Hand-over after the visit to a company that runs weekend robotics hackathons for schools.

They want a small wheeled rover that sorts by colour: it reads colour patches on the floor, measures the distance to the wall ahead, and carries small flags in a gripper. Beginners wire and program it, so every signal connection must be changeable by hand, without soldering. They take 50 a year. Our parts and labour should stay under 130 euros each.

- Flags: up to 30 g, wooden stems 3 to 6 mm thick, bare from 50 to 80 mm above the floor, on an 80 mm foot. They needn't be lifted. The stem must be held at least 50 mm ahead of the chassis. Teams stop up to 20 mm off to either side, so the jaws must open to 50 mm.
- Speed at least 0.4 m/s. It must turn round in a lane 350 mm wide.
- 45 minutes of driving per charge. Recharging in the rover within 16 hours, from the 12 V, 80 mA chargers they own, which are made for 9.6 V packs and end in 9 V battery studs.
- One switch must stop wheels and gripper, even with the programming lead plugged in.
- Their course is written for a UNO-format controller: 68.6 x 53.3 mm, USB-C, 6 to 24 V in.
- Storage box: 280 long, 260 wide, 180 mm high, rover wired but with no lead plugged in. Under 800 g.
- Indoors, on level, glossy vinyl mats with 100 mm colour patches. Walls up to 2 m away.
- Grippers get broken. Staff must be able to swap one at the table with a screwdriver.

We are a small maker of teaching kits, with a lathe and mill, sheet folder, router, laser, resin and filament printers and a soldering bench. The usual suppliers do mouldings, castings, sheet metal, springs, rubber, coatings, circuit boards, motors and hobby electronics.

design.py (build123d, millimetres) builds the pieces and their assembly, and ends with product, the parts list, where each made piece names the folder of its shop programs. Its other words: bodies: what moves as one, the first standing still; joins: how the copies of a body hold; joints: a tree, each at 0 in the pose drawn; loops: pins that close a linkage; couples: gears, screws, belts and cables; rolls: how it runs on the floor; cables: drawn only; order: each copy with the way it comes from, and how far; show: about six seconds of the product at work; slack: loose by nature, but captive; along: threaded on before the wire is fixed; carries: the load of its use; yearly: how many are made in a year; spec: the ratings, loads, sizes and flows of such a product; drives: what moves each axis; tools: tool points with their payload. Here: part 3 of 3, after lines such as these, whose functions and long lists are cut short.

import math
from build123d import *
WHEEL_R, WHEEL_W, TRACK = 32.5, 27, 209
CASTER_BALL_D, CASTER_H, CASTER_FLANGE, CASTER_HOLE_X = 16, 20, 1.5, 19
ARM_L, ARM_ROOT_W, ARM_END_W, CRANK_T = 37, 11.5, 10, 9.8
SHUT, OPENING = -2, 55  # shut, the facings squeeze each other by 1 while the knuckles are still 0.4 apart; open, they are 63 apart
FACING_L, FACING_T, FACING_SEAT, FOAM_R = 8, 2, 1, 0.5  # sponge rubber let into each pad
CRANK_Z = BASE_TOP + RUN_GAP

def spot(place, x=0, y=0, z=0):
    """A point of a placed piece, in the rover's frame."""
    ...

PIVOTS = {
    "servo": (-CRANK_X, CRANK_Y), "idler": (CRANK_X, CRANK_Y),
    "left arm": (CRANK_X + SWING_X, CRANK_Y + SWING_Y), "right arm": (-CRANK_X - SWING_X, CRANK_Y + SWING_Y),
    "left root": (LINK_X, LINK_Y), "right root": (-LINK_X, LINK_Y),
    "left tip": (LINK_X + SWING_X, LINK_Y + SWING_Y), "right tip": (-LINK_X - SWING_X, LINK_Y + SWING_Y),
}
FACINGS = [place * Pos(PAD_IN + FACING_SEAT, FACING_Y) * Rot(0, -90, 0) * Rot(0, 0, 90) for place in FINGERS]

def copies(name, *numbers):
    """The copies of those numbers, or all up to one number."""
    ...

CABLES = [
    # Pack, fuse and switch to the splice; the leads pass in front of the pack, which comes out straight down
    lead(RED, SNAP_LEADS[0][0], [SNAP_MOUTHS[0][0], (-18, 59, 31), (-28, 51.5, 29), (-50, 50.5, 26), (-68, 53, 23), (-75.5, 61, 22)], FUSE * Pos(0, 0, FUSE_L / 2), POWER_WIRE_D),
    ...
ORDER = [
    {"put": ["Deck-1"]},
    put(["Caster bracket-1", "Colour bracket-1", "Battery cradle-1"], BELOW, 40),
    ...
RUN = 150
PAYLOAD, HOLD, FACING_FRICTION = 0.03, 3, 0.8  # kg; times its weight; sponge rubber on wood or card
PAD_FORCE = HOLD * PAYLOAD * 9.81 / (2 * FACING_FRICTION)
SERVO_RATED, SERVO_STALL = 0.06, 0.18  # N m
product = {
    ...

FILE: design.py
    "loops": [{"between": [f"{side} link", f"{side} finger"], "at": [*PIVOTS[f"{side} tip"], CRANK_Z], "axis": [0, 0, 1]} for side in ("left", "right")],
    "couples": [{"follows": "idler", "drive": "grip", "ratio": 1, "between": ["Idler crank-1", "Servo crank-1"]}],
    "rolls": {"along": [0, -1, 0], "wheels": [["left wheel", "Tyre-1"], ["right wheel", "Tyre-2"]]},
    "drives": [  # the makers' ratings; the tyres slip at 0.06 N m, long before a wheel motor stalls
        *[{"joint": f"{side} wheel", "by": [f"Gearmotor-{k}", f"Motor shaft-{k}"], "rated": 0.1, "peak": 0.4, "speed": 900} for k, side in ((1, "left"), (2, "right"))],
        {"joint": "grip", "by": ["Servo-1", "Servo spline-1"], "rated": SERVO_RATED, "peak": SERVO_STALL, "speed": 500},
    ],
    "tools": [{"on": "Finger-1", "at": list(spot(FACINGS[0], z=FACING_T)), "payload_kg": PAYLOAD}],
    "carries": [{"on": copies("Finger", 2), "newtons": 0.3}],
    "cables": CABLES,
    "order": ORDER,
    "show": [
        {"move": {"grip": OPENING}, "seconds": 1},
        {"move": {"roll": RUN, "caster.lean": -math.degrees(2 * RUN / CASTER_BALL_D)}, "seconds": 1.3},
        {"move": {"grip": SHUT / 2}, "seconds": 0.8},
        {"light": True, "seconds": 0.4},
        {"move": {"roll": 0, "caster.lean": 0}, "seconds": 1.3},
        {"move": {"grip": OPENING}, "seconds": 0.7},
        {"move": {"grip": 0}, "seconds": 0.6},
    ],
    "spec": {
        "grams": 720,
        "volts": 9.6,
        "size": [TRACK + WHEEL_W, None, None],
        # The force of both pads is referred to the left link
        "work": [{"drive": "grip", "by": "motor", "out": "left link", "travel": OPENING - SHUT, "newtons": round(2 * PAD_FORCE * ARM_L), "rated": 1000 * SERVO_RATED}],
        "loads": [{"joint": "grip", "newton_metres": SERVO_STALL}],
    },
}
